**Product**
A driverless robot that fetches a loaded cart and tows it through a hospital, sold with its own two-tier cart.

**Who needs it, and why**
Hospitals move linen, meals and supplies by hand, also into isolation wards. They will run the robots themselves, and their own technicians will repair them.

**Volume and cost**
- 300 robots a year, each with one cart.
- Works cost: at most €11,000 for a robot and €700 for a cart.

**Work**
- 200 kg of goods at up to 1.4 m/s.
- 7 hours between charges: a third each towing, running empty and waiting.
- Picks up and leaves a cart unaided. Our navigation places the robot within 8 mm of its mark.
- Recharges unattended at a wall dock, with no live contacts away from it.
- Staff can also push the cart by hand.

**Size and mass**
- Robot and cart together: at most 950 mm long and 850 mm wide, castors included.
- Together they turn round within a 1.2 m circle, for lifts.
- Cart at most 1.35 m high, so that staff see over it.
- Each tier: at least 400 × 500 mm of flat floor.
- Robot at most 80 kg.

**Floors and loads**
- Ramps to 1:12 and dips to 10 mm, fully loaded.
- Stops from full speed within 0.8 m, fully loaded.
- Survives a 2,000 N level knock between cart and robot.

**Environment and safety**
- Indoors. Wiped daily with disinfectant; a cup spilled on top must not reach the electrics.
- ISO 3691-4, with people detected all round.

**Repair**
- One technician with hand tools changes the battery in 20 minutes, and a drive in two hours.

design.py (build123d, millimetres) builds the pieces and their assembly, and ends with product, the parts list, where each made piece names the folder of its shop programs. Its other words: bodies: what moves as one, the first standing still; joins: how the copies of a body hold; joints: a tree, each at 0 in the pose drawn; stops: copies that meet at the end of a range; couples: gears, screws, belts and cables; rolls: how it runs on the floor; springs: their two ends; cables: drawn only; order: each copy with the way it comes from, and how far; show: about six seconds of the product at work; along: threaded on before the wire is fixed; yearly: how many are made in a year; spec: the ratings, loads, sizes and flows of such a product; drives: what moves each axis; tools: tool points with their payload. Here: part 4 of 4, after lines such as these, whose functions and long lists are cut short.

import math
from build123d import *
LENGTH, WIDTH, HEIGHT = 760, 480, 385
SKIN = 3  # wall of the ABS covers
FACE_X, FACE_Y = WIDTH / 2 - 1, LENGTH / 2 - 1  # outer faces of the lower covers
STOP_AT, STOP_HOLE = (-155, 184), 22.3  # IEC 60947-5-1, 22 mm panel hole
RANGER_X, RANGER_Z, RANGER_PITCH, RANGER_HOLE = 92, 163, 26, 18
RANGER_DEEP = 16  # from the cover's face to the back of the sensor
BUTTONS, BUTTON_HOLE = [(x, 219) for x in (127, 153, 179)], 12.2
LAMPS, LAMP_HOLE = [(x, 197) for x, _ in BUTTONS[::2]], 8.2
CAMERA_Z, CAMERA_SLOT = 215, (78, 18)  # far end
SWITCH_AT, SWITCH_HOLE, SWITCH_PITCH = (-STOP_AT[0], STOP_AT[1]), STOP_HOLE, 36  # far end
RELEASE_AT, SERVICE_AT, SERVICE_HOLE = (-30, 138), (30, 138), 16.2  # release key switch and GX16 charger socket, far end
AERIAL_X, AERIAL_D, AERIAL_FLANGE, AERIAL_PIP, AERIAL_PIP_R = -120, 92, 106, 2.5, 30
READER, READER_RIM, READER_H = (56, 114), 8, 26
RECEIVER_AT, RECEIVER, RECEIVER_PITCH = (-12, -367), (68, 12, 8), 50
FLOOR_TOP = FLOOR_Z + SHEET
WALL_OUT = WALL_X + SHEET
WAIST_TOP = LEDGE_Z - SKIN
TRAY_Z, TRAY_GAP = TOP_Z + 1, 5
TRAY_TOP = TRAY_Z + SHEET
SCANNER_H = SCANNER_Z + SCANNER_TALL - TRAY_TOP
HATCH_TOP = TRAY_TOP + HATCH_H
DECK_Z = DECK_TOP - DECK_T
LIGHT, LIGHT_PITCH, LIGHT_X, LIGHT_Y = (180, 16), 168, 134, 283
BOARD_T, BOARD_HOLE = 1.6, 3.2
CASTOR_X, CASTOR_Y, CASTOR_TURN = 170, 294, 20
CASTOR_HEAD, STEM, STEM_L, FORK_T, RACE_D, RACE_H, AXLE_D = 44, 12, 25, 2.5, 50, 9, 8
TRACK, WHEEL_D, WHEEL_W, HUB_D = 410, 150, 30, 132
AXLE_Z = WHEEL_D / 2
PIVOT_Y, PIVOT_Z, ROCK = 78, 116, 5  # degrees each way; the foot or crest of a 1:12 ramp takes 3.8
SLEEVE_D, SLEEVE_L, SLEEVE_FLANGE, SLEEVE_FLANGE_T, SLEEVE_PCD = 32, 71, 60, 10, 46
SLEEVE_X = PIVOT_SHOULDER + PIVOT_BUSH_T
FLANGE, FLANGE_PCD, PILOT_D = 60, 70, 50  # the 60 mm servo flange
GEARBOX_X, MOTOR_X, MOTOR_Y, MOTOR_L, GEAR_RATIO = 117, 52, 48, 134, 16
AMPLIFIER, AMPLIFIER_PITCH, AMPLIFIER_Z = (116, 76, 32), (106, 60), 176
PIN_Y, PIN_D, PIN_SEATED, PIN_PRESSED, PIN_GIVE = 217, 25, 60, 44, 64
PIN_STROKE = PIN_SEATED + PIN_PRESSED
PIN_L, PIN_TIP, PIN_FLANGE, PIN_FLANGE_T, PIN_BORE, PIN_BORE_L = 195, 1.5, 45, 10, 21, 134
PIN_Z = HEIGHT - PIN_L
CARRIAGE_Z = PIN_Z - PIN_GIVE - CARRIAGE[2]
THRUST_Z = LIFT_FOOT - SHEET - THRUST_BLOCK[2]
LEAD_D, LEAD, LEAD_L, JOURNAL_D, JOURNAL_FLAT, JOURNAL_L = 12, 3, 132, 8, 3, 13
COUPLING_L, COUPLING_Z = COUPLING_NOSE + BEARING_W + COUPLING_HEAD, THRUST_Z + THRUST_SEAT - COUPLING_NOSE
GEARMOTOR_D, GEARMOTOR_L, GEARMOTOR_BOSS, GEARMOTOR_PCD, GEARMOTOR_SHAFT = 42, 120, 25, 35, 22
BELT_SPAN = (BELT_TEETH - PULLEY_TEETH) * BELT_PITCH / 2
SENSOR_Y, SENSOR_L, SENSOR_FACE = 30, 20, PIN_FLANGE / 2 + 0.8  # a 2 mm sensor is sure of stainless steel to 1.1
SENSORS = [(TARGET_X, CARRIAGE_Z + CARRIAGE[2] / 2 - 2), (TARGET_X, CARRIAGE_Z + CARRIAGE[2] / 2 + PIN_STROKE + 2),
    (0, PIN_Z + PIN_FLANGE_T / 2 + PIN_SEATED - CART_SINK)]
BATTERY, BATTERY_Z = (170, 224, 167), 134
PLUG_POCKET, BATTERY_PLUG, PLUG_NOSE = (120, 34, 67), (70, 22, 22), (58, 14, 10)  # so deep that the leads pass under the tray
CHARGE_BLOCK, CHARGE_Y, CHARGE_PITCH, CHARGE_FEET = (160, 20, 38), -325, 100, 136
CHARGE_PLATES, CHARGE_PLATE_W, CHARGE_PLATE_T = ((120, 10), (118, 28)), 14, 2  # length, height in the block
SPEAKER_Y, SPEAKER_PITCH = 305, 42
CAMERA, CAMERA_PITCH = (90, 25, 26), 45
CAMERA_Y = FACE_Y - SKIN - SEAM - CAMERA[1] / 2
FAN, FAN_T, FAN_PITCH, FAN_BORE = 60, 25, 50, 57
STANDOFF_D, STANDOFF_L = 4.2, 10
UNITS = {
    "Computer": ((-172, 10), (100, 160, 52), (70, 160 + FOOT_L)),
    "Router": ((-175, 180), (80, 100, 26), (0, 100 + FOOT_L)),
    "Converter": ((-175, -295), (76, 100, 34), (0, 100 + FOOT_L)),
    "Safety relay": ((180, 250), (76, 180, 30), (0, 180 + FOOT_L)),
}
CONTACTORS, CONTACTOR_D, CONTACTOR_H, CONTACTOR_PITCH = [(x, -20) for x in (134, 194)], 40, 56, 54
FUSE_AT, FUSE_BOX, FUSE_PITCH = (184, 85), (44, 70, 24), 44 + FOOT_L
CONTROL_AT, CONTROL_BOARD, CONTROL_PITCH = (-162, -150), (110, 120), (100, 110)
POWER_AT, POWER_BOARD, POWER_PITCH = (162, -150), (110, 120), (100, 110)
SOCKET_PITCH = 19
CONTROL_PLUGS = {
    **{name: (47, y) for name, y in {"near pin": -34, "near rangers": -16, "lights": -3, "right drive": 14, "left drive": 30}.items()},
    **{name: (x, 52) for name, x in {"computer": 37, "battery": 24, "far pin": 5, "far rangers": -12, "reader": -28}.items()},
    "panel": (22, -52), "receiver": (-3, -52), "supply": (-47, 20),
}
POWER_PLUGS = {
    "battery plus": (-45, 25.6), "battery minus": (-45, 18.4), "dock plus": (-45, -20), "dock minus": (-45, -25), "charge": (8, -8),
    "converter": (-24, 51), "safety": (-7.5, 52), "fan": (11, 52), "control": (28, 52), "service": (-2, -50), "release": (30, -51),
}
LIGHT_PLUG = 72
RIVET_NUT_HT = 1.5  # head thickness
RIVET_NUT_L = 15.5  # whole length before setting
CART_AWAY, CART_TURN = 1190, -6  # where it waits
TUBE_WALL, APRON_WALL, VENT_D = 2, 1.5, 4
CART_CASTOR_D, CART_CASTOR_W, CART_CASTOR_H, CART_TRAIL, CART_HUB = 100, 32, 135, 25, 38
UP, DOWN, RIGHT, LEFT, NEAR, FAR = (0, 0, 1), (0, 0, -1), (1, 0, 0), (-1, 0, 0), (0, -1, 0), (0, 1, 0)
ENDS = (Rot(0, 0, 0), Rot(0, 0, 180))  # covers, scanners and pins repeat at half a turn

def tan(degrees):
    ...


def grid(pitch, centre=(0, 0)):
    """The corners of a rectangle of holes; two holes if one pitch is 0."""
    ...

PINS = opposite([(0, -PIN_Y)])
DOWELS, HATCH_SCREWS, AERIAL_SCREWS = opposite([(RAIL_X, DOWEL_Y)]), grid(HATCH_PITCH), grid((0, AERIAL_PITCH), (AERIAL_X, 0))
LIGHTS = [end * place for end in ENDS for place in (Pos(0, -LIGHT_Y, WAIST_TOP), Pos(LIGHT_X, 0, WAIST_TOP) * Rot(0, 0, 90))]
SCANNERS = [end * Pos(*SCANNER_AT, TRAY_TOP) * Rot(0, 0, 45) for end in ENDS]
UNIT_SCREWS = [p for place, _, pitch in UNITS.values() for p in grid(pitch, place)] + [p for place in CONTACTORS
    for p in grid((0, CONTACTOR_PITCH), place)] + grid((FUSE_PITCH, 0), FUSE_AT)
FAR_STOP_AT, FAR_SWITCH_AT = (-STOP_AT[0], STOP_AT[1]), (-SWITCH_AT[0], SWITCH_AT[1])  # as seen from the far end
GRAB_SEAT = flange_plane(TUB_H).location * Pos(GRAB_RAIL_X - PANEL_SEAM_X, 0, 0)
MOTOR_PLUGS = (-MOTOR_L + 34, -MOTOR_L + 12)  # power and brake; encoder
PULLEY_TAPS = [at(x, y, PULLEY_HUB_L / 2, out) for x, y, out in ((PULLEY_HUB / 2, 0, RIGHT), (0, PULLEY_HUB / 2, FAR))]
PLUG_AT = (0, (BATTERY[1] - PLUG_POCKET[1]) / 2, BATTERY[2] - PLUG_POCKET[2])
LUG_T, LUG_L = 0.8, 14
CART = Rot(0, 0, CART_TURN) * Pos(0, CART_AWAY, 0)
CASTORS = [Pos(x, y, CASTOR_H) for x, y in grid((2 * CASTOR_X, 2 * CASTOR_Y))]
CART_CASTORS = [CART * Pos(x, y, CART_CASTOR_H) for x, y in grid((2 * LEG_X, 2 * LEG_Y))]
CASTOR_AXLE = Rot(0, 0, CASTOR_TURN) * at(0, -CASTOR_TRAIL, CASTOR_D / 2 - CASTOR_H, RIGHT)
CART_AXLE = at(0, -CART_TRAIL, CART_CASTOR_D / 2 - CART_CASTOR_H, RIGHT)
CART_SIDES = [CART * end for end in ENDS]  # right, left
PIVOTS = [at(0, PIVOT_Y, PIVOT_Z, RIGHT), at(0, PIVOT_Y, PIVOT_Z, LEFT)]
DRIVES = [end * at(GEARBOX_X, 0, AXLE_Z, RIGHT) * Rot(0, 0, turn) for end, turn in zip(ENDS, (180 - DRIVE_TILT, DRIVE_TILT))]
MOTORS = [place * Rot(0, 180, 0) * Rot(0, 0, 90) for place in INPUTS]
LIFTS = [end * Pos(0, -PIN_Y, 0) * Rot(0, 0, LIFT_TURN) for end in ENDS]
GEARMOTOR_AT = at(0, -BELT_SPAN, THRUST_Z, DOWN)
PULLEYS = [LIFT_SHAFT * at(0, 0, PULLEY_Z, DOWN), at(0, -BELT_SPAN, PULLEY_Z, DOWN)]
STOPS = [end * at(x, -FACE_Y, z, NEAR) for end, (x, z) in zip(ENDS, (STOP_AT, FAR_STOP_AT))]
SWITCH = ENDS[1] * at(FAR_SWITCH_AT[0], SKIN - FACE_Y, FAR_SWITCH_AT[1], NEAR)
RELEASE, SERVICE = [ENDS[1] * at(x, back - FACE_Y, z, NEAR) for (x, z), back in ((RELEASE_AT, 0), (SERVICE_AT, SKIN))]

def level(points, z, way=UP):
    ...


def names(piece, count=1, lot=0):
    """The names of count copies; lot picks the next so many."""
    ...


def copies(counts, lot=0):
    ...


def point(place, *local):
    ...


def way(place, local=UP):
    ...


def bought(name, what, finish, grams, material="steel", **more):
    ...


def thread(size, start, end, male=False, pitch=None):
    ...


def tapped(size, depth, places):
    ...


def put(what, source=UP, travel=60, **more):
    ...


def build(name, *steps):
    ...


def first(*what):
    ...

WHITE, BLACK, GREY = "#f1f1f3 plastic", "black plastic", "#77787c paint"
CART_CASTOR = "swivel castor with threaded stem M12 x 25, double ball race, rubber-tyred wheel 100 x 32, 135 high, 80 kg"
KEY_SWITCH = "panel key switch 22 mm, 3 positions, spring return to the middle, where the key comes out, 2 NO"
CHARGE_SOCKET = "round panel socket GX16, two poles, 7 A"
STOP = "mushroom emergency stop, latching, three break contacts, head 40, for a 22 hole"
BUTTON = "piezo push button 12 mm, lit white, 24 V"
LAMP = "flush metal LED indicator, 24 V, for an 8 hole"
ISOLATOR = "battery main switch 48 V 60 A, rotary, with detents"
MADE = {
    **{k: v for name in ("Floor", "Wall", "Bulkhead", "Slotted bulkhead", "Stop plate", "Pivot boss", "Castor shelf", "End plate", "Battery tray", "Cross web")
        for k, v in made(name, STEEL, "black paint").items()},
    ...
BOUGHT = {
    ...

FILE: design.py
    **bought("Limit sensor", "inductive limit switch M8 x 1, 2 mm, 24 V PNP", "nickel", 5, "brass",
        threads=[thread(8, (0, 0, 0), (0, 0, SENSOR_L - 2), True, 1)]),
    **bought("Aerial", "self-adhesive dual Wi-Fi aerial 2.4 and 5 GHz", BLACK, 6, "plastic"),
    **bought("Cart reader", "RFID cart reader and distance sensor 24 V, RS-485, flush face", "#fbfbf8 plastic", 150, "plastic"),
    **bought("Sensor sleeve", "rubber sleeve for an ultrasonic transducer, 18 mm hole, 3 mm panel", "#3a3f48 rubber", 0.6, "rubber", flexible=True),
    **bought("Ultrasonic sensor", "ultrasonic ranging module, two transducers, 0.25 to 1.5 m, 5 V, RS-485", "#4a505a plastic", 14, "plastic"),
    **bought("Emergency stop body", STOP, "yellow plastic", 14, "PA6", threads=[thread(22, (0, 0, -13), (0, 0, -0.5), True, 1.5)]),
    **bought("Emergency stop head", STOP, "#b3201a plastic", 14, "PA6"),
    **bought("Emergency stop nut", STOP, "grey plastic", 4, "PA6", threads=[thread(22, (0, 0, 0), (0, 0, 6), False, 1.5)]),
    **bought("Emergency stop contacts", STOP, "grey plastic", 38, "PA6"),
    **bought("Lit button", BUTTON, "#ffffff plastic", 9, "aluminium", threads=[thread(12, (0, 0, 0), (0, 0, -22), True, 1)]),
    **bought("Button nut", BUTTON, "nickel", 1.5, "brass", threads=[thread(12, (0, 0, 0), (0, 0, 3), False, 1)]),
    **bought("Indicator lamp", LAMP, "nickel", 4.5, "brass", threads=[thread(8, (0, 0, 0), (0, 0, -18), True, 0.75)]),
    **bought("Lamp nut", LAMP, "nickel", 0.6, "brass", threads=[thread(8, (0, 0, 0), (0, 0, 2), False, 0.75)]),
    **bought("Main switch", ISOLATOR, BLACK, 130, "plastic", threads=tapped(4, 8, level(grid((SWITCH_PITCH, 0)), 0))),
    **bought("Main switch knob", ISOLATOR, BLACK, 10, "plastic"),
    **bought("Release switch", KEY_SWITCH, BLACK, 12, "PA6", threads=[thread(22, (0, 0, -13), (0, 0, -0.5), True, 1.5)]),
    **bought("Release switch lock", KEY_SWITCH, "chrome", 18, "zinc"),
    **bought("Release switch nut", KEY_SWITCH, "grey plastic", 4, "PA6", threads=[thread(22, (0, 0, 0), (0, 0, 6), False, 1.5)]),
    **bought("Release switch contacts", KEY_SWITCH, "grey plastic", 28, "PA6"),
    **bought("Charger socket", CHARGE_SOCKET, "nickel", 9, "brass", threads=[thread(16, (0, 0, 0), (0, 0, 11.5), True, 1)]),
    **bought("Charger socket nut", CHARGE_SOCKET, "nickel", 2.5, "brass", threads=[thread(16, (0, 0, 0), (0, 0, 3), False, 1)]),
    **bought("Cart castor head", CART_CASTOR, "zinc steel", 118, threads=[thread(STEM, (0, 0, 0), (0, 0, STEM_L), True)]),
    **bought("Cart castor fork", CART_CASTOR, "dark grey paint", 250),
    **bought("Cart castor wheel", CART_CASTOR, "#34343a rubber", 230, "rubber"),
    **bought("Cart weld nut", "hexagon weld nut DIN 929 M12, bare steel", "steel", 14, threads=[thread(STEM, (0, 0, 0), (0, 0, 10))]),
    **bought("Cart rivet nut", "blind rivet nut M6, flat head, sheet 0.5-3, steel", "zinc steel", 4.28,
        threads=[thread(6, (0, 0, -TUBE_WALL - RIVET_NUT_HT), (0, 0, -RIVET_NUT_L))]),
    **bought("Cart upright cap", "tube end plug or cap, plug for tube 50 x 25 x 1-2.5", WHITE, 8.3, "polyethylene"),
    **bought("Cart tag", "self-adhesive passive RFID tag for metal, 50 across, 3 thick, read from 100 mm", BLACK, 8, "ABS"),
    "Cart socket nut": {"bought": "ISO7040 M6"},
}

SIDES, PIN_ENDS = ("right", "left"), ("near", "far")
CORNERS = ("near left", "far left", "near right", "far right")
CARRIER = {"Bearing housing": 1, "Bearing outer ring": 2, "Bearing circlip": 1, "Gearbox case": 1, "Gearbox bolt": 4, "Wheel motor": 1,
    "Motor screw": 4, "Pivot sleeve": 1, "Sleeve screw": 4, "Pivot bush": 2, "Castor block": 1, "Castor block screw": 3}
ROCKER_NAMES, FAR_CASTORS = ("Right rocker-1", "Left rocker-1"), (4, 2)
WHEEL = {"Wheel shaft": 1, "Bearing inner ring": 2, "Bearing spacer": 1, "Gearbox output": 1, "Wheel key": 1, "Wheel hub": 1, "Tyre": 1,
    "Wheel washer": 1, "Wheel screw, thread lock": 1}
CART_BODY = {f"Cart {name}": count for name, count in {
    "apron": 2, "end apron": 2, "leg": 4, "foot plate": 4, "weld nut": 4, "side rail": 2, "beam": 1, "tag": 1, "stringer": 2, "near upright": 2, "far upright": 2,
    "rivet nut": 4, "upright cap": 6, "round socket": 1, "slotted socket": 1, "socket screw": 8, "socket nut": 8, "castor head": 4,
    "bearer": 2, "slat": 4, "bearer screw": 4, "tray": 2, "tray washer": 8, "tray screw": 8, "lower side panel": 2, "lower end panel": 2,
    "upper side panel": 2, "upper end panel": 2, "grab rail": 4, "grab rail screw": 8, "handle cap": 2, "handle": 1, "handle screw": 2}.items()}

bodies, joints, stops, couples, springs, drives = {"frame": ["Floor-1"]}, [], [], [], [], []


def joint(name, kind, base, members, place, axis=UP, **more):
    bodies[name] = members
    joints.append({"name": name, "type": kind, "on": base, "moves": name, "at": point(place), "axis": way(place, axis), **more})


for k, side in enumerate(SIDES):
    n, carrier, wheel, rotor = k + 1, f"{side} suspension", f"{side} wheel", f"{side} rotor"
    # A balance: the floor under its two wheels sets it
    joint(carrier, "hinge", "frame", [ROCKER_NAMES[k], f"Castor head-{FAR_CASTORS[k]}", *copies(CARRIER, k)],
        Pos(*point(PIVOTS[k], 0, 0, SLEEVE_X + SLEEVE_L / 2)), RIGHT, range=[-ROCK, ROCK], holds_by="load")
    joint(wheel, "hinge", carrier, copies(WHEEL, k), Pos((1 - 2 * k) * TRACK / 2, 0, AXLE_Z), LEFT)
    joint(rotor, "hinge", carrier, [f"Wheel motor rotor-{n}", f"Gearbox input-{n}"], MOTORS[k])
    stops += [{"joint": carrier, "at": turn, "between": [ROCKER_NAMES[k], buffer]}
        for turn, buffer in zip((-ROCK, ROCK), names("Buffer", 2, k)[::1 - 2 * k])]
    couples.append({"follows": rotor, "drive": wheel, "ratio": GEAR_RATIO, "between": [f"Gearbox input-{n}", f"Gearbox output-{n}"], "unit": True})
    # 1.27 N m rated, through 16:1 at 90%; the peak is the gearbox's; 1.4 m/s. Under a full cart a tyre grips with 308 N, and rated torque asks 245
    drives.append({"joint": wheel, "by": [f"Wheel motor-{n}", f"Wheel motor rotor-{n}"], "rated": 18.3, "peak": 40, "speed": 1070, "brake": True})

for k, (end, lift) in enumerate(zip(PIN_ENDS, LIFTS)):
    n, carriage, pin, screw, motor = k + 1, f"{end} pin lift", f"{end} pin give", f"{end} lead screw", f"{end} pin motor"
    driven, driving = names("Pulley", 2, k)
    joint(carriage, "slide", "frame", copies({"Lift carriage": 1, "Target screw": 1, "Lead nut": 1, "Lead nut screw": 2, "Pin spring": 1}, k),
        lift * Pos(0, 0, CARRIAGE_Z), range=[0, PIN_STROKE])
    joint(pin, "slide", carriage, copies({"Coupling pin": 1, "Shoulder screw": 2}, k), lift * Pos(0, 0, PIN_Z), range=[-PIN_GIVE, 0],
        after={carriage: PIN_SEATED})
    joint(screw, "hinge", "frame", copies({"Lead screw": 1, "Shaft coupling": 1, "Cross pin": 1, "Coupling circlip": 1}, k)
        + [f"Bearing inner ring-{n + 4}", driven, *names("Pulley screw", 2, 2 * k)], lift * Pos(0, 0, COUPLING_Z))
    joint(motor, "hinge", "frame", [f"Pin gearmotor shaft-{n}", driving, *names("Pulley screw", 2, 2 * k + 1)], lift * GEARMOTOR_AT, DOWN)
    stops += [{"joint": carriage, "at": 0, "between": [f"Lift carriage-{n}", f"Carriage stop-{2 * n}"]},
              {"joint": carriage, "at": PIN_STROKE, "between": [f"Lift carriage-{n}", f"Lift rod-{2 * n}"]},
              {"joint": pin, "at": 0, "between": [f"Shoulder screw-{2 * n}", f"Lift carriage-{n}"]},
              {"joint": pin, "at": -PIN_GIVE, "between": [f"Coupling pin-{n}", f"Lift carriage-{n}"]}]
    springs.append({"copy": f"Pin spring-{n}", "from": [carriage, point(lift, 0, 0, PIN_Z - PIN_GIVE)],
        "to": [pin, point(lift, 0, 0, PIN_Z + PIN_BORE_L)]})
    couples += [{"follows": screw, "drive": carriage, "ratio": -360 / LEAD, "between": [f"Lead screw-{n}", f"Lead nut-{n}"], "unit": True},
        {"follows": motor, "drive": screw, "between": [driving, driven], "belt": f"Belt-{n}"}]
    # 1.1 N m through the belt, on a 3 mm lead at 30%, gives 670 N; the bridge's current limit holds it to 650, and the screw locks itself.
    # The encoder and two sensors place the carriage. A pin is coupled when its flange reaches the third sensor; if the carriage gets there
    # without it, the pin has missed, and backs off. The wheel motors' current in the first slow metre weighs the train; the carriage then goes on,
    # by its encoder, 2.2 mm for every 10 kg of goods. So an empty cart is only held, and a full one lays 940 N of its 2300 on the pins
    drives.append({"joint": carriage, "by": [f"Pin gearmotor-{n}", f"Pin gearmotor shaft-{n}"], "rated": 500, "peak": 650, "speed": 15})
    joint(f"{end} stop", "slide", "frame", [f"Emergency stop head-{n}"], STOPS[k], DOWN, range=[0, 5],
        holds_by=[f"Emergency stop head-{n}", f"Emergency stop body-{n}"])
joint("main switch", "hinge", "frame", ["Main switch knob-1"], SWITCH, range=[0, 90], holds_by=["Main switch knob-1", "Main switch-1"])
joint("release switch", "hinge", "frame", ["Release switch lock-1"], RELEASE, range=[-45, 45], holds_by=["Release switch lock-1", "Release switch-1"])
joint("fan", "hinge", "frame", ["Fan rotor-1"], Pos(0, 0, HATCH_TOP))
# The cart has no joint with the robot but the pins: it stands on the floor, and the robot lines up and drives under it.
joint("cart", "turn-slide", "frame", copies(CART_BODY), Pos(0, 0, 0), NEAR, about=UP, range={"slide": [0, CART_AWAY], "turn": [0, -CART_TURN]},
    after={"cart.turn": -CART_TURN}, loose=True)
for k, (corner, place, base) in enumerate(zip(CORNERS, CASTORS, ("frame", "left suspension", "frame", "right suspension"))):
    joint(f"{corner} swivel", "hinge", base, [f"Castor fork-{k + 1}"], place)
    joint(f"{corner} castor", "hinge", f"{corner} swivel", [f"Castor wheel-{k + 1}"], place * CASTOR_AXLE, DOWN)
for k, (corner, place) in enumerate(zip(CORNERS, CART_CASTORS)):
    joint(f"cart {corner} swivel", "hinge", "cart", [f"Cart castor fork-{k + 1}"], place)
    joint(f"cart {corner} castor", "hinge", f"cart {corner} swivel", [f"Cart castor wheel-{k + 1}"], place * CART_AXLE, DOWN)


def pairs(how, one, other):
    """Joins each of one to its share of other."""
    return [[a, other[k * len(other) // len(one)], how] for k, a in enumerate(one)]


BULKHEADS, WALL_SIDES = names("Slotted bulkhead", 2) + names("Bulkhead", 2), ["Wall-1", "Wall-2", "Wall-2", "Wall-1"]
# The sheets that carry self-clinching nuts: how many, and the side that they are pressed in from
CLINCHED = {
    **{f"Wall-{k + 1}": (4, way(ENDS[k], LEFT)) for k in range(2)},
    **{bulkhead: (2, inward) for bulkhead, inward in zip(BULKHEADS, (LEFT, RIGHT, RIGHT, LEFT))},
    **{f"End plate-{k + 1}": (2, way(ENDS[k], FAR)) for k in range(2)},
    "Battery hatch-1": (4, DOWN), "Scanner bracket-1": (3, UP), "Scanner bracket-2": (3, UP),
    "Electronics tray-1": (len(UNIT_SCREWS + HATCH_SCREWS), DOWN),
}
NUT_SHEETS = [sheet for sheet, (count, _) in CLINCHED.items() for _ in range(count)]
CLINCH_JOINS = pairs("press", names("Clinch nut", len(NUT_SHEETS)), NUT_SHEETS)
SIDE_APRONS, END_APRONS, CART_LEGS = names("Cart apron", 2), names("Cart end apron", 2), names("Cart leg", 4)[::-1]  # right before left
CART_POSTS, TIERS = names("Cart near upright", 2) + names("Cart far upright", 2), ("lower", "upper")
joins = [
    # MIG fillet welds, stitched, in a jig
    *pairs("weld", names("Wall", 2) + BULKHEADS, ["Floor-1"]), *pairs("weld", names("Rail", 2), names("Wall", 2)),
    *pairs("weld", names("Wall", 2), ["Battery tray-1"]), *pairs("weld", names("Pivot boss", 2), names("Wall", 2)),
    *pairs("weld", ["Floor-1", "Battery tray-1", *names("Wall", 2)], ["Cross web-1"]),
    *pairs("weld", BULKHEADS, [wall.replace("Wall", "Rail") for wall in WALL_SIDES]),
    *pairs("weld", BULKHEADS, WALL_SIDES), *pairs("weld", names("Stop plate", 4), BULKHEADS[:2]),
    *pairs("weld", names("Castor shelf", 2), WALL_SIDES[2:]), *pairs("weld", names("Castor shelf", 2), BULKHEADS[2:]),
    *[[plate, wall, "weld"] for plate in names("End plate", 2) for wall in names("Wall", 2)],
    *pairs("press", names("Dowel", 2), names("Rail", 2)), *pairs("press", names("Pivot bush", 4), names("Pivot sleeve", 2)),
    *pairs("press", names("Bearing inner ring", 4), names("Wheel shaft", 2)),
    *pairs("press", names("Bearing inner ring", 2, 2), names("Shaft coupling", 2)), *pairs("press", names("Cross pin", 2), names("Shaft coupling", 2)),
    *pairs("snap", names("Coupling circlip", 2), names("Shaft coupling", 2)),
    *pairs("overmould", names("Tyre", 2), names("Wheel hub", 2)),
    *pairs("glue", names("Buffer", 4), names("Stop plate", 4)), *pairs("glue", names("Ledge pad", 4), ["Waist plate-1"]),
    *pairs("press", names("Pin bush", 4), names("Pin housing", 2)), *pairs("press", names("Pin wiper", 2), names("Pin housing", 2)),
    *pairs("press", names("Standoff", 8), ["Electronics tray-1"]), *CLINCH_JOINS,
    *pairs("glue", ["Aerial cap-1", "Cart reader-1", *names("Cover boss", 4)], ["Top cover-1"]), *pairs("glue", names("Pin gasket", 2), ["Deck plate-1"]),
    ["Battery plug-1", "Battery-1", "press"], ["Aerial-1", "Aerial carrier-1", "glue"], *pairs("glue", names("Battery pad", 4), ["Battery hatch-1"]),
    *pairs("press", names("Sensor sleeve", 8), names("Ultrasonic sensor", 4)),
    # The cart: MIG welds in a jig; its nuts are projection welded
    *[[bar, end, "weld"] for bar in (*SIDE_APRONS, "Cart beam-1", *names("Cart stringer", 2)) for end in END_APRONS],
    *pairs("weld", CART_LEGS, SIDE_APRONS), *pairs("weld", CART_LEGS, names("Cart side rail", 2)), *pairs("weld", CART_POSTS, END_APRONS),
    *[join for piece in ("Cart leg", "Cart weld nut") for join in pairs("weld", names(piece, 4), names("Cart foot plate", 4))],
    *[[bar, bearer, "weld"] for bar in names("Cart slat", 4) for bearer in names("Cart bearer", 2)],
    *pairs("crimp", names("Cart rivet nut", 4), CART_POSTS), *pairs("press", names("Cart upright cap", 6), CART_POSTS + CART_POSTS[2:]),
    ["Cart tag-1", "Cart beam-1", "glue"],
    # Gap-filling methacrylate adhesive
    *[[panel, f"Cart tray-{k + 1}", "glue"] for k, tier in enumerate(TIERS) for kind in ("side", "end") for panel in names(f"Cart {tier} {kind} panel", 2)],
    *pairs("glue", names("Cart handle cap", 2), ["Cart handle-1"]),
]


def with_nuts(sheets):
    """The sheets, as clinch() leaves them."""
    return [f"@{sheet.lower()}" for sheet in sheets]


def clinch(sheet):
    return build(sheet.lower(), first(sheet), put([nut for nut, host, _ in CLINCH_JOINS if host == sheet], CLINCHED[sheet][1], 10))


def castor(n):
    return copies({"Castor head": 1, "Castor fork": 1, "Castor wheel": 1}, n - 1)


def drive_steps(k):
    """One rocker with its drive and its castor, built on the bench; it slides on to the pivot axle from the side."""
    n, out, inward = k + 1, way(DRIVES[k]), way(DRIVES[k], DOWN)
    behind = way(DRIVES[k], RIGHT)
    return [
        build(f"axle {n}", first(f"Wheel shaft-{n}"), put([f"Bearing inner ring-{2 * n - 1}", f"Bearing outer ring-{2 * n - 1}"], out, 80),
            put([f"Bearing spacer-{n}"], out, 70), put([f"Bearing inner ring-{2 * n}", f"Bearing outer ring-{2 * n}"], out)),
        build(f"wheel {n}", first(f"Wheel hub-{n}"), {"put": [f"Tyre-{n}"], "in_place": "poured"}),
        build(f"sleeve {n}", first(f"Pivot sleeve-{n}"), put([f"Pivot bush-{2 * n - 1}"], inward, 30), put([f"Pivot bush-{2 * n}"], out, 30)),
        build(f"rocker {n}", first(ROCKER_NAMES[k]), put([f"@sleeve {n}"], inward), put(names("Sleeve screw", 4, k), inward, 80),
              put([f"Castor block-{n}"], inward), put(names("Castor block screw", 3, k), out), put(castor(FAR_CASTORS[k]), DOWN)),
        build(f"drive {n}", first(f"Bearing housing-{n}"), put([f"@axle {n}"], inward, 110), put([f"Bearing circlip-{n}"], inward),
              put([f"@rocker {n}"], out, 140),
              put(copies({"Gearbox case": 1, "Gearbox output": 1, "Gearbox input": 1}, k), inward), put(names("Gearbox bolt", 4, k), out, 90),
              put(copies({"Wheel motor": 1, "Wheel motor rotor": 1}, k), behind), put(names("Motor screw", 4, k), behind, 140),
              put([f"Wheel key-{n}"], behind, 20), put([f"@wheel {n}"], out), put([f"Wheel washer-{n}"], out),
              put([f"Wheel screw, thread lock-{n}"], out)),
        put([f"Servo amplifier-{n}"], out, 160), put(names("Amplifier screw, thread lock", 4, k), out, 20), put([f"@drive {n}"], out, 240),
        put([f"Pivot washer-{n}"], out), put([f"Pivot screw, thread lock-{n}"], out),
    ]


def lift_steps(k):
    """One pin module, built on the bench."""
    n, back, front = k + 1, way(LIFTS[k], FAR), way(LIFTS[k], NEAR)
    return [
        build(f"carriage {n}", first(f"Lift carriage-{n}"), put([f"Target screw-{n}"], back, 20), put([f"Lead nut-{n}", f"Lead screw-{n}"], DOWN, 100),
            put(names("Lead nut screw", 2, k), DOWN)),
        build(f"spindle {n}", first(f"Shaft coupling-{n}"), put([f"Bearing inner ring-{n + 4}", f"Bearing outer ring-{n + 4}"], DOWN, 30),
            put([f"Coupling circlip-{n}"], DOWN, 20)),
        build(f"thrust {n}", first(f"Thrust block-{n}"), put([f"@spindle {n}"]), put([f"Sensor bracket-{n}"])),
        build(f"pin motor {n}", first(f"Gearmotor plate-{n}"), put([f"Pin gearmotor-{n}", f"Pin gearmotor shaft-{n}"]),
            put(names("Gearmotor screw", 4, k), DOWN)),
        *[build(f"pulley {2 * k + j + 1}", first(f"Pulley-{2 * k + j + 1}"), *[put([screw], way(LIFTS[k] * pulley * tap), 20)
            for screw, tap in zip(names("Pulley screw", 2, 2 * k + j), PULLEY_TAPS)]) for j, pulley in enumerate(PULLEYS)],
        build(f"lift {n}", first(f"Pin housing-{n}"), put([f"Pin bush-{2 * n - 1}"], DOWN), put([f"Pin bush-{2 * n}"]),
              put([f"Coupling pin-{n}"], DOWN, 100), put([f"Pin wiper-{n}"]),
              put(names("Lift rod", 2, k), DOWN, 200), put(names("Lift rod head screw", 2, k)), put([f"Pin spring-{n}"], DOWN, 240),
              put([f"@carriage {n}"], DOWN, 160), put(names("Shoulder screw", 2, k), DOWN, 120),
              put(names("Carriage stop", 2, k), DOWN), put([f"@thrust {n}"], DOWN, 220), put([f"Cross pin-{n}"], front),
              put([f"@pin motor {n}"], DOWN, 160), put(names("Lift rod foot screw, thread lock", 2, k), DOWN),
              put([f"@pulley {2 * n - 1}"], DOWN, 30), put([f"@pulley {2 * n}"], DOWN, 30), {"put": [f"Belt-{n}"], "in_place": "wound"},
              put(names("Limit sensor", 3, k), back), put(names("Sensor nut", 3, k), back)),
    ]


def cover_steps(k, *more):
    """An end cover, with what it carries."""
    n, out, inward = k + 1, way(ENDS[k], NEAR), way(ENDS[k], FAR)
    return [
        build(f"end cover {n}", first(f"{PIN_ENDS[k].title()} cover-1"), put(names("Sensor sleeve", 4, k), out, 20),
              put(names("Ultrasonic sensor", 2, k), inward, 30),
              put([f"Emergency stop body-{n}", f"Emergency stop head-{n}"], out, 30), put([f"Emergency stop nut-{n}"], inward, 30),
              put([f"Emergency stop contacts-{n}"], inward, 30), *more),
        put(names("Ledge pad", 2, k)), put([f"@end cover {n}"], out, 100), put(names("End cover screw", 2, k), out, 20),
        put(names("Ledge washer", 2, k)), put(names("Ledge screw", 2, k)),
    ]


def cart_steps():
    """The frame is welded and coated first; each tray is built on the bench, and lowered over the uprights."""
    sides, ends = [[way(side, out) for side in CART_SIDES] for out in (RIGHT, NEAR)]
    feet = [step for n in range(1, 5) for step in (
        build(f"cart foot {n}", first(f"Cart foot plate-{n}"), put([f"Cart weld nut-{n}"])),
        build(f"cart leg {n}", first(f"Cart leg-{n}"), put([f"@cart foot {n}"], DOWN)))]
    trays = [build(f"{tier} tray", first(f"Cart tray-{k + 1}"), *[step for j in range(2) for step in (
        put([f"Cart {tier} end panel-{j + 1}"], ends[j]), put([f"Cart {tier} side panel-{j + 1}"], DOWN, 140), put([f"Cart grab rail-{2 * k + j + 1}"]),
        put(names("Cart grab rail screw", 2, 2 * k + j), way(CART_SIDES[j] * GRAB_SEAT, DOWN), 140))]) for k, tier in enumerate(TIERS)]
    return [
        *feet, *trays,
        build("cart frame", first(END_APRONS[0]), put([*SIDE_APRONS, "Cart beam-1", *names("Cart stringer", 2)], ends[1]), put(END_APRONS[1:], ends[1]),
            *[put([f"@cart leg {n}"], DOWN) for n in range(1, 5)], *[put([f"Cart side rail-{j + 1}"], sides[j]) for j in range(2)], put(CART_POSTS, travel=100)),
        build("cart shelf", first("Cart bearer-1"), put(names("Cart slat", 4), sides[1]), put(["Cart bearer-2"], sides[1])),
        build("cart handle", first("Cart handle-1"), *[put([f"Cart handle cap-{j + 1}"], sides[j]) for j in range(2)]),
        build("cart", first("@cart frame"), put(names("Cart upright cap", 4), DOWN), put(["Cart tag-1"], DOWN),
            put(["Cart round socket-1", "Cart slotted socket-1"], DOWN), put(names("Cart socket screw", 8), DOWN), put(names("Cart socket nut", 8)),
            *[put(copies({"Cart castor head": 1, "Cart castor fork": 1, "Cart castor wheel": 1}, k), DOWN) for k in range(4)],
            put(["@lower tray"], travel=700), put(names("Cart tray washer", 4)), put(names("Cart tray screw", 4)),
            *[put(names("Cart rivet nut", 4)[j::2], sides[1 - j], 30) for j in range(2)],
            put(["@cart shelf"], travel=220), *[put(names("Cart bearer screw", 4)[j::2], sides[1 - j], 40) for j in range(2)],
            put(["@upper tray"], travel=220), put(names("Cart tray washer", 4, 1)), put(names("Cart tray screw", 4, 1)), put(names("Cart upright cap", 2, 2)),
            put(["@cart handle"]), *[put([f"Cart handle screw-{j + 1}"], sides[1 - j], 30) for j in range(2)]),
    ]


order = [
    *[clinch(sheet) for sheet in CLINCHED],
    first("Floor-1"), put(["@wall-1"]), put(["Cross web-1"], LEFT), put(["Battery tray-1"], LEFT), put(["@wall-2"], LEFT),
    *[put([f"Pivot boss-{k + 1}"], out, 20) for k, out in enumerate((RIGHT, LEFT))],
    *[put([bulkhead], travel=220) for bulkhead in with_nuts(BULKHEADS)],
    *[put(names("Stop plate", 2, k), out, 80) for k, out in enumerate((RIGHT, LEFT))],
    put(names("Castor shelf", 2), travel=140), put(names("Rail", 2)), *[put([plate]) for plate in with_nuts(names("End plate", 2))],
    *[put(names("Duct grommet", 4, k), out, 20) for k, out in enumerate((RIGHT, LEFT))],
    put(names("Dowel", 2)), put(castor(1), DOWN), put(castor(3), DOWN), put(names("Castor nut", 2)),
    *[put(names("Buffer", 2, k), out, 80) for k, out in enumerate((RIGHT, LEFT))],
    put(["Pivot axle-1"], RIGHT, 440), *[{"put": [f"Boss screw-{k + 1}"], "path": [[0, 20, 0], [side * 160, 0, 0]]} for k, side in enumerate((1, -1))],
    *[build(f"{pole} contact", first(f"{pole.title()} charging plate-1"), put(names("Contact screw", 2, k), NEAR),
        put([f"Contact nut-{k + 5}"], FAR)) for k, pole in enumerate(("minus", "plus"))],
    build("charger", first("Charge block-1"), put(["@minus contact"], NEAR), put(["@plus contact"], NEAR), put(names("Contact nut", 4), FAR),
        put(names("Ring terminal", 2), FAR), put(names("Contact nut", 2, 3), FAR)),
    put(["@charger"], travel=220), put(names("Charge block screw", 2), DOWN, 20), put(["Speaker-1"], travel=220),
    put(names("Speaker screw, thread lock", 4)),
    *drive_steps(0), *drive_steps(1),
    build("waist", first("Waist plate-1"), put(["Depth camera-1"], DOWN), put(names("Camera screw", 2)), put(names("Switch backing", 3), DOWN),
        put(names("Backing screw", 6)), put(names("Light board", 4)), put(names("Light screw", 8))),
    put(["@waist"], travel=140), put(names("Waist screw", 4)), put(names("Waist post", 8)), put(names("Light diffuser", 2)),
    *cover_steps(0, put(names("Lit button", 3) + names("Indicator lamp", 2), NEAR, 30), put(names("Button nut", 3) + names("Lamp nut", 2), FAR, 30)),
    *cover_steps(1, put(["Main switch-1", "Main switch knob-1"], NEAR), put(names("Switch screw", 2), FAR, 20),
        put(["Release switch-1", "Release switch lock-1"], FAR, 30), put(["Release switch nut-1"], NEAR, 30), put(["Release switch contacts-1"], NEAR, 30),
        put(["Charger socket-1"], NEAR, 30), put(["Charger socket nut-1"], FAR, 30)),
    *[step for k, out in enumerate((RIGHT, LEFT))
        for step in (put([f"Side cover-{k + 1}"], out), put(names("Side cover washer", 4, k), out, 20),
            put(names("Side cover screw", 4, k), out, 20))],
    *[build(f"scanner {k + 1}", first(f"Laser scanner-{k + 1}", f"Scanner window-{k + 1}"), put([f"@scanner bracket-{k + 1}"], way(SCANNERS[k], FAR)),
        put(names("Scanner screw, thread lock", 2, k), way(SCANNERS[k], FAR))) for k in range(2)],
    build("electronics", first("@electronics tray-1"), put(names("Standoff", 8), DOWN), put(names("Grommet", 4)),
          put(names("Contactor", 2) + [f"{name}-1" for name in (*UNITS, "Main fuse")]), put(names("Unit screw, thread lock", len(UNIT_SCREWS))),
          put(["Control board-1", "Power board-1"]), put(names("Board screw", 8)),
          put(["@scanner 1"]), put(["@scanner 2"]), put(names("Bracket screw, thread lock", 6), DOWN), put(["Docking receiver-1"], DOWN),
          put(names("Receiver screw", 2))),
    build("fan", first("@battery hatch-1"), put(["Fan frame-1", "Fan rotor-1"]), put(names("Fan screw", 4)), put(names("Battery pad", 4), DOWN)),
    put(["@electronics"]), put(names("Tray screw", 4)), put(names("Deck post", 4)),
    *lift_steps(0), *lift_steps(1),
    build("deck", first("Deck plate-1"), put(["@lift 1"], DOWN), put(["@lift 2"], DOWN), put(names("Pin housing screw", 8)),
        put(["Aerial carrier-1"], DOWN), put(names("Aerial screw", 2), DOWN), put(["Aerial-1"]), put(names("Pin gasket", 2))),
    put(["@deck"], travel=360), put(names("Deck screw", 4)),
    put(["Battery-1"], travel=260), put(["Battery plug-1"], travel=180), put(["@fan"], travel=140), put(names("Hatch screw", 4), travel=120),
    build("top", first("Top cover-1"), put(["Aerial cap-1", "Cart reader-1", *names("Cover boss", 4)], DOWN, 120)),
    put(["@top"], travel=130), put(names("Cover cup", 8)), put(names("Top cover screw", 8)), put(names("Corner washer", 4)), put(names("Corner screw", 4)),
    *cart_steps(), put(["@cart"], way(CART, FAR), 200),
]

# ---- Cables
RED, DARK, SIGNAL, DRIVE, DATA, SAFE = "red rubber", "black rubber", "grey rubber", "orange rubber", "blue rubber", "yellow rubber"
CABLE_BEND = 3.8  # diameters
PLUG_Z = TRAY_Z + STANDOFF_L + BOARD_T + 0.5
POLE_Y, POLE_Z = PLUG_AT[1] + BATTERY_PLUG[1] / 2, BATTERY_Z + PLUG_AT[2] + BATTERY_PLUG[2] / 2
STUD_Z = TRAY_TOP + CONTACTOR_H + 4
UNDER_Z = 212  # under the waist plate, and over the motors' loops


def cable(d, finish, *corners, starts_on="frame"):
    """Straight runs from corner to corner; the first corner may ride on a moving body."""
    corners = [Vector(corner) for corner in corners]
    runs = [(b - a).normalized() for a, b in zip(corners, corners[1:])]
    through = [(corners[0], runs[0])]
    for corner, before, after in zip(corners[1:], runs, runs[1:]):
        lead = CABLE_BEND * d * tan(before.get_angle(after) / 2)
        through += [(corner - before * lead, before), (corner + after * lead, after)]
    through.append((corners[-1], runs[-1]))
    return {"d": d, "finish": finish,
        "through": [[starts_on if k < 3 else "frame", [round(v, 1) for v in spot], [round(v, 3) for v in run]]
            for k, (spot, run) in enumerate(through)]}


def plug(name, high):
    """Up from a board's connector."""
    centre, plugs = (CONTROL_AT, CONTROL_PLUGS) if name in CONTROL_PLUGS else (POWER_AT, POWER_PLUGS)
    x, y = centre[0] + plugs[name][0], centre[1] + plugs[name][1]
    return [(x, y, PLUG_Z), (x, y, high)]


def port(unit, k, out, high=None):
    """Out of socket k of a unit on the tray as far as x = out, and up."""
    (x, y), (wide, long, tall), _ = UNITS[unit]
    y, z = y + SOCKET_PITCH * (k - (long // 20 - 1) / 2), TRAY_TOP + tall / 2 - 2
    return [(x - math.copysign(wide / 2 - 6, x), y, z), (out, y, z)] + ([(out, y, high)] if high else [])


def pole(x, out):
    """Out of the battery's plug as far as y = out."""
    return [(x, POLE_Y, POLE_Z), (x, out, POLE_Z)]


def drop(x, y, high, low):
    return [(x, y, high), (x, y, low)]


def amplifier(side, end, y, z, socket_z):
    """Out through the wall's duct at y and z, and along the wall to a socket at one end of the amplifier."""
    x = side * (WALL_OUT + 18)
    return [(x, y, z), (x, end * (AMPLIFIER[0] / 2 - 16), AMPLIFIER_Z + socket_z)]


def reverse(corners):
    return corners[::-1]


def cover_lead(k, x, z, deep, out):
    """Out of the back of a part in an end cover."""
    return [point(ENDS[k], x, depth - FACE_Y, z) for depth in (deep, out)]


def lamp_board(k, end):
    return [point(LIGHTS[k], end * LIGHT_PLUG, 0, z) for z in (BOARD_T + 0.5, 22)]


def scanner_plug(k, side, high):
    return [point(SCANNERS[k], side * 10, 0, z) for z in (SCANNER_H, high - TRAY_TOP)]


def pin_loom(k, high, *corners):
    """A pin module's four leads rise through its own well, and run side by side to one plug."""
    rises = [[(x, SENSOR_FACE + SENSOR_L, z), (x, out, z), (x, out, high)] for (x, z), out in zip(SENSORS, (58, 54, 54))]
    rises.append([(0, -BELT_SPAN, THRUST_Z + GEARMOTOR_L), (0, -BELT_SPAN, high), (56, -BELT_SPAN, high)])
    leads = []
    for j, rise in enumerate(rises):
        shift = Vector(1, 0.6, 1) * (2.5 * (1.5 - j))
        run = [Vector(corner) + shift for corner in (*(corners[-1:] if j == 3 else corners), plug(f"{PIN_ENDS[k]} pin", high)[1])]
        leads.append(cable(2.5, DARK if j == 3 else SIGNAL, *[point(LIFTS[k], x, y, z + shift.Z * (z == high)) for x, y, z in rise],
            *run, (run[-1].X, run[-1].Y, PLUG_Z)))
    return leads


def motor_loop(k, d, finish, plug_z, y, high, socket_z):
    """From a plug on the motor, in a loop that rolls as the rocker swings."""
    side = 1 - 2 * k
    start = Vector(point(MOTORS[k], 0, FLANGE / 2 + 5, plug_z)) - Vector(side * 9, 0, 0)
    return cable(d, finish, start, (side * 8, y, start.Z), (side * 8, y, high), *amplifier(side, -1, y, high, socket_z),
        starts_on=f"{SIDES[k]} suspension")


def dock_lead(k, x, y, high):
    """Down through a grommet, over the motors, and along the floor to a charging plate's terminal."""
    z, terminal = FLOOR_TOP + CHARGE_PLATES[k][1], CHARGE_Y + CHARGE_BLOCK[1] / 2 + 4.5
    return [*drop(x, y, high, UNDER_Z), *drop(x + 8, -268, UNDER_Z - 8, z), (14, -278, z), (14, terminal, z), (CHARGE_PITCH / 2 - LUG_L, terminal, z)]


(K1_X, K_Y), (K2_X, _) = CONTACTORS
FUSE_X, FUSE_Z, FUSE_IN, FUSE_OUT = FUSE_AT[0], TRAY_TOP + FUSE_BOX[2] / 2, FUSE_AT[1] + FUSE_BOX[1] / 2, FUSE_AT[1] - FUSE_BOX[1] / 2
PANEL = [(x, z, 22) for x, z in BUTTONS] + [(x, z, 18) for x, z in LAMPS[::-1]]
SWITCH_IN, SWITCH_OUT = [cover_lead(1, FAR_SWITCH_AT[0] + 15, FAR_SWITCH_AT[1] + side * 10, SKIN + 42, 0)[0] for side in (1, -1)]
STOP_X, STOP_Z = STOP_AT[0] + 8, STOP_AT[1]
# Rails; only the fan's and the reader's leads cross the hatch. The frame carries no current: 1 MOhm on the control board bleeds its static
#   24 V, 40 A fuse: battery, main switch, fuse and both contactors in series, on 10 mm2. From there 4 mm2 to each
#     amplifier (20 A, 60 A for 2 s); the minus leads go straight to the battery.
#   24 V, 20 A fuse, 2.5 mm2 to the power board: 7.5 A fuses to the converter and the control board, 2 A to the safety relay, scanners, fan
#     and key switch, and 3 A to the amplifiers' logic, encoders and brakes, by the control board's drive sockets. All are live with the contactors open.
#   Charging: the plates (10 A, 15 A fuse) and the charger socket (3 A, 5 A fuse) each feed the battery's charging pole through a diode,
#     on the battery's side of the main switch. So both are dead off the charger, and a flat battery charges with nothing awake.
#   12 V, 8 A, from the converter: computer and router.
#   5 V, 1 A, and 3.3 V on the control board: controller, ultrasonic sensors and docking receiver.
# Loads
#   Wheel motors, brakes and encoders: each on its amplifier, by a power-and-brake cable and an encoder cable in a rolling loop.
#   Amplifiers, battery gauge and computer: CAN, joined on the control board. Scanners' ranges: Ethernet to the router. Camera and speaker: computer.
#   Pin motors: a bridge each on the control board, limited to 2.7 A. Their encoders and sensors, buttons, lamps and light boards: its inputs and outputs.
#   Ultrasonic sensors and cart reader: its RS-485 bus.
#   Stop buttons and the scanners' OSSD pairs: two channels each into the safety relay, which picks the fields by the amplifiers' encoder outputs.
#     It has the amplifiers brake at once, at 1.5 m/s2: 0.65 m from full speed with a full cart. After 1 s it takes their torque off (STO)
#     and closes the brakes. Another of its outputs gates the pins' bridges off.
#     After a scanner's stop the contactors stay closed, and the relay restarts by itself when the field has been free for 2 s.
#     A stop button also drops both contactors; the reset button closes them again, once the relay has checked their mirror contacts.
#   Key switch, which springs back to off. Held left, it frees the brakes and leaves the cart coupled: its line runs through the third contact
#     of both stop buttons to the amplifiers' release inputs, and the relay, which reads that line, holds STO while it is live.
#     Held right, it lowers the pins with the brakes shut, through an output that the relay gives only at standstill and with both buttons out.
cables = [
    # Drive power
    cable(7, RED, *pole(2, 145), (64, 176, UNDER_Z), (68, 298, SWITCH_IN[2]), (SWITCH_IN[0], 298, SWITCH_IN[2]), SWITCH_IN),
    cable(7, RED, SWITCH_OUT, (SWITCH_OUT[0], 276, SWITCH_OUT[2]), (78, 276, SWITCH_OUT[2]), (78, 180, 226), *drop(66, 141, 240, 308), (FUSE_X, 150, FUSE_Z),
        (FUSE_X, FUSE_IN, FUSE_Z)),
    cable(7, RED, (K2_X, FUSE_OUT, FUSE_Z), (K2_X, 29, FUSE_Z), (K2_X, 16, STUD_Z), (K2_X, K_Y + 15, STUD_Z)),
    cable(7, RED, (K2_X - 5, K_Y - 10, STUD_Z), (K1_X + 5, K_Y - 10, STUD_Z)),
    cable(5, RED, (K1_X - 3, K_Y + 14, STUD_Z), (K1_X - 3, 135, STUD_Z), *drop(74, 135, STUD_Z, 168), *amplifier(1, 1, 135, 168, -18)),
    cable(5, RED, (K1_X + 3, K_Y + 14, STUD_Z), (K1_X + 3, 143, STUD_Z), *drop(-57, 143, STUD_Z, 168), *amplifier(-1, 1, 133, 168, -18)),
    *[cable(5, DARK, *pole(x, 138), (x, 138, 161), *amplifier(side, 1, 138, 161, -26)) for side, x in ((-1, -19), (1, -11))],
    *[motor_loop(k, 7, DRIVE, MOTOR_PLUGS[0], -147, 190, 0) for k in range(2)],
    *[motor_loop(k, 5, "green rubber", MOTOR_PLUGS[1], -160, 198, 22) for k in range(2)],
    # Power board
    cable(4, RED, *plug("battery plus", 312), (122, -80, 312), (160, -62, 312), (160, 5, 312), (FUSE_X - 12, 32, FUSE_Z),
        (FUSE_X - 12, FUSE_OUT, FUSE_Z)),
    cable(4, DARK, *plug("battery minus", 322), (102, -100, 322), (102, 142, 322), *drop(56, 138, 322, POLE_Z), *reverse(pole(16, 138))),
    cable(4, RED, *plug("charge", 328), (97, -110, 328), (97, 130, 328), *drop(64, 130, 328, POLE_Z), *reverse(pole(27, 130))),
    cable(4, DARK, *plug("dock minus", 310), *dock_lead(0, 74, -136, 310)),
    cable(4, RED, *plug("dock plus", 318), *dock_lead(1, 66, -133, 318)),
    cable(4, DARK, *plug("service", 352), (107, -110, 352), (107, 152, 352), *drop(58, 148, 352, 206), (66, 200, 130), (66, 280, 130), *reverse(cover_lead(1, *SERVICE_AT, SKIN + 7.5, 90))),
    cable(3, DARK, *plug("release", 346), (112, -110, 346), (112, 156, 346), *drop(74, 149, 346, 204), (80, 200, 140), (80, 300, RELEASE_AT[1]),
        *reverse(cover_lead(1, *RELEASE_AT, 47, 79))),
    cable(5, DARK, *plug("converter", 340), (138, -295, 340), *reverse(port("Converter", 2, -90, 340))),
    cable(5, SIGNAL, *plug("safety", 352), *reverse(port("Safety relay", 2, 128, 352))),
    cable(5, SIGNAL, *plug("control", 366), (110, -146, 366), (-160, -146, 366), *reverse(plug("supply", 366))),
    cable(3, DARK, *plug("fan", 337), (173, -74, 337), (60, -70, 337), (10, -60, HATCH_TOP + 8), (10, -FAN / 2, HATCH_TOP + 8)),
    # 12 V and data
    cable(4, DARK, *port("Converter", 1, -80), (-80, -200, 298), (-98, -160, 294), (-102, -90, 301), *reverse(port("Computer", 1, -102))),
    cable(4, DARK, *port("Converter", 0, -72, 358), (-72, -200, 358), (-104, -130, 358), *reverse(port("Router", 4, -104, 358))),
    cable(5, DATA, *port("Computer", 7, -108), *reverse(port("Router", 1, -108))),
    cable(5, DATA, *port("Router", 3, -114, 335), (-135, 240, 350), *reverse(scanner_plug(1, 1, 356))),
    cable(5, DATA, *port("Router", 2, -98, 352), (-98, -130, 352), (-84, -200, 350), (-84, -305, 354), *reverse(scanner_plug(0, -1, 354))),
    cable(2, DARK, *port("Router", 0, -126, 362), (-150, 60, 362), *drop(AERIAL_X, 0, 362, DECK_Z)),
    cable(4, DATA, *port("Computer", 6, -102), (-102, 139, 301), *drop(-71, 139, 301, UNDER_Z + 3), (-72, 305, CAMERA_Z), (0, 305, CAMERA_Z),
        (0, CAMERA_Y - CAMERA[1] / 2, CAMERA_Z)),
    cable(3, DARK, *port("Computer", 5, -96), (-96, 143, 310), *drop(-65, 137, 310, 182), (-83, 190, 150), (-83, SPEAKER_Y, 100),
        *drop(0, SPEAKER_Y, 100, FLOOR_TOP + 34)),
    cable(4, SIGNAL, *plug("computer", 302), (-108, -80, 301), *reverse(port("Computer", 0, -108))),
    cable(3, SIGNAL, *plug("battery", 335), (-138, 130, 335), *drop(-61, 130, 335, POLE_Z), *reverse(pole(-28, 130))),
    # Stop circuit
    *[cable(5, SAFE, *scanner_plug(k, side, 360), *reverse(port("Safety relay", socket, 128, 360))) for k, side, socket in ((0, 1, 3), (1, -1, 5))],
    cable(4, SAFE, *cover_lead(0, STOP_X, STOP_Z, 47, 90), (62, -289, STOP_Z), *drop(62, -149, UNDER_Z + 2, 358), (102, -125, 358), (102, 170, 364),
        *reverse(port("Safety relay", 4, 128, 366))),
    cable(4, SAFE, *cover_lead(1, -STOP_X, STOP_Z, 47, 90), (-63, 289, STOP_Z), *drop(-63, 150, UNDER_Z - 4, 316), (80, 162, 316),
        *reverse(port("Safety relay", 6, 80))),
    cable(4, SAFE, *port("Safety relay", 7, 70), (70, 220, 290), (95, 162, 290), *drop(77, 142, 290, 198), *amplifier(1, 1, 142, 198, 22)),
    cable(4, SAFE, *port("Safety relay", 8, -76), *drop(-76, 145, 296, 198), *amplifier(-1, 1, 145, 198, 22)),
    cable(3, SAFE, *port("Safety relay", 0, 128), (128, K_Y + 19, 290)),
    cable(3, SAFE, *port("Safety relay", 1, 121), (121, 110, 290), (121, 60, 297), (K2_X - 16, K_Y + 12, 297)),
    # Control board
    cable(4, SIGNAL, *plug("right drive", 318), *drop(-59, -134, 318, 162), *amplifier(1, -1, -134, 162, -22)),
    cable(4, SIGNAL, *plug("left drive", 308), *drop(-68, -131, 308, 162), *amplifier(-1, -1, -134, 162, -22)),
    *pin_loom(0, 326, (-88, -193, 326)), *pin_loom(1, 343, (56, 166, 343), (-157, 166, 343)),
    cable(4, SIGNAL, *plug("near rangers", 316), *drop(-66, -141, 316, UNDER_Z), (-80, -300, RANGER_Z),
        cover_lead(0, -80, RANGER_Z, RANGER_DEEP, 0)[0]),
    cable(4, SIGNAL, *plug("far rangers", 336), (-174, 133, 336), *drop(-75, 133, 326, 180), (-80, 270, RANGER_Z),
        cover_lead(1, 80, RANGER_Z, RANGER_DEEP, 0)[0]),

    *[cable(4, SIGNAL, *cover_lead(k, -72, RANGER_Z, RANGER_DEEP, 40), *reverse(cover_lead(k, 72, RANGER_Z, RANGER_DEEP, 40))) for k in range(2)],
    cable(5, SIGNAL, *plug("panel", 311), *drop(-75, -138, 311, UNDER_Z + 4), (-75, -277, UNDER_Z - 12), (BUTTONS[0][0] - 3, -277, UNDER_Z - 12),
        *reverse(cover_lead(0, BUTTONS[0][0] - 3, BUTTONS[0][1], 22, 55))),
    # From button to button and lamp: supply and return; the signal cores that run with them are left out
    *[cable(1.5, finish, *cover_lead(0, a[0] + 1.5 + rise, a[1] + rise, a[2], out),
        *reverse(cover_lead(0, b[0] - 1.5 + rise, b[1] + rise, b[2], out))) for a, b in zip(PANEL, PANEL[1:])
            for finish, rise, out in ((RED, 1, 38), (DARK, -1, 34))],
    cable(3, DARK, *plug("lights", 302), *drop(-73, -147, 302, WAIST_TOP + 22), *reverse(lamp_board(0, -1))),
    *[cable(3, DARK, *lamp_board(k, 1), (x, y, WAIST_TOP + 22), *reverse(lamp_board(k + 1, -1)))
        for k, (x, y) in enumerate(((LIGHT_X, -278), (LIGHT_X, 278), (-LIGHT_X, 278)))],
    cable(3, SIGNAL, *plug("receiver", 322), (-120, -345, 322), *drop(*RECEIVER_AT, 304, TRAY_Z)),
    # Long enough to stand the top cover beside the robot
    cable(3, SIGNAL, *plug("reader", 356), (-190, 40, 356), (-130, 40, 356), (-130, -45, 340), *drop(0, -45, 340, HEIGHT - READER_H)),
]

SWIVELS = [f"{corner} swivel" for corner in CORNERS]
CART_SWIVELS, CART_WHEELS = [[f"cart {corner} {part}" for corner in CORNERS] for part in ("swivel", "castor")]
TOW = 900
product = {
    "name": "Hospital cart towing mobile robot",
    "yearly": 300,
    "pieces": {**MADE, **BOUGHT},
    "bodies": bodies,
    "joins": joins,
    "joints": joints,
    "stops": stops,
    "couples": couples,
    "springs": springs,
    "drives": drives,
    "tools": [{"on": "Deck plate-1", "at": [0, 0, HEIGHT], "payload_kg": 200}],
    "cables": cables,
    "order": order,
    "rolls": {"along": [0, 1, 0], "wheels": [[f"{side} wheel", f"Tyre-{k + 1}"]
        for k, side in enumerate(SIDES)] + [[f"{corner} castor", f"Castor wheel-{k + 1}"] for k, corner in enumerate(CORNERS)]},
    "show": [
        {"move": {"roll": 300, "cart.slide": 300, "cart.turn": -CART_TURN, **dict.fromkeys(SWIVELS, -CASTOR_TURN)}, "seconds": 1},
        {"move": {"roll": CART_AWAY, "cart.slide": CART_AWAY}, "seconds": 1.6},
        {"move": {f"{end} pin lift": PIN_SEATED for end in PIN_ENDS}, "seconds": 0.9},
        {"light": True, "move": {f"{end} pin {part}": value for end in PIN_ENDS for part, value in (("lift", PIN_STROKE), ("give", -PIN_PRESSED))},
            "seconds": 0.4},
        {"move": {**dict.fromkeys(SWIVELS, 180 - CASTOR_TURN), **dict.fromkeys(CART_SWIVELS, 180)}, "seconds": 0.4},
        {"move": {"roll": CART_AWAY - TOW, **dict.fromkeys(CART_WHEELS, round(math.degrees(2 * TOW / CART_CASTOR_D)))}, "seconds": 1.8},
    ],
    "spec": {
        "grams": 72800,
        "volts": 24,
        "watts": 100,  # mean of a shift: a third each towing, running empty and waiting
        "run_hours": 7,
        "loads": [{"on": f"Coupling pin-{k + 1}", "newtons": 2000, "way": list(pull), "at": [x, y, HEIGHT]}
            for k, ((x, y), pull) in enumerate(zip(PINS, (FAR, RIGHT)))],
    },
}
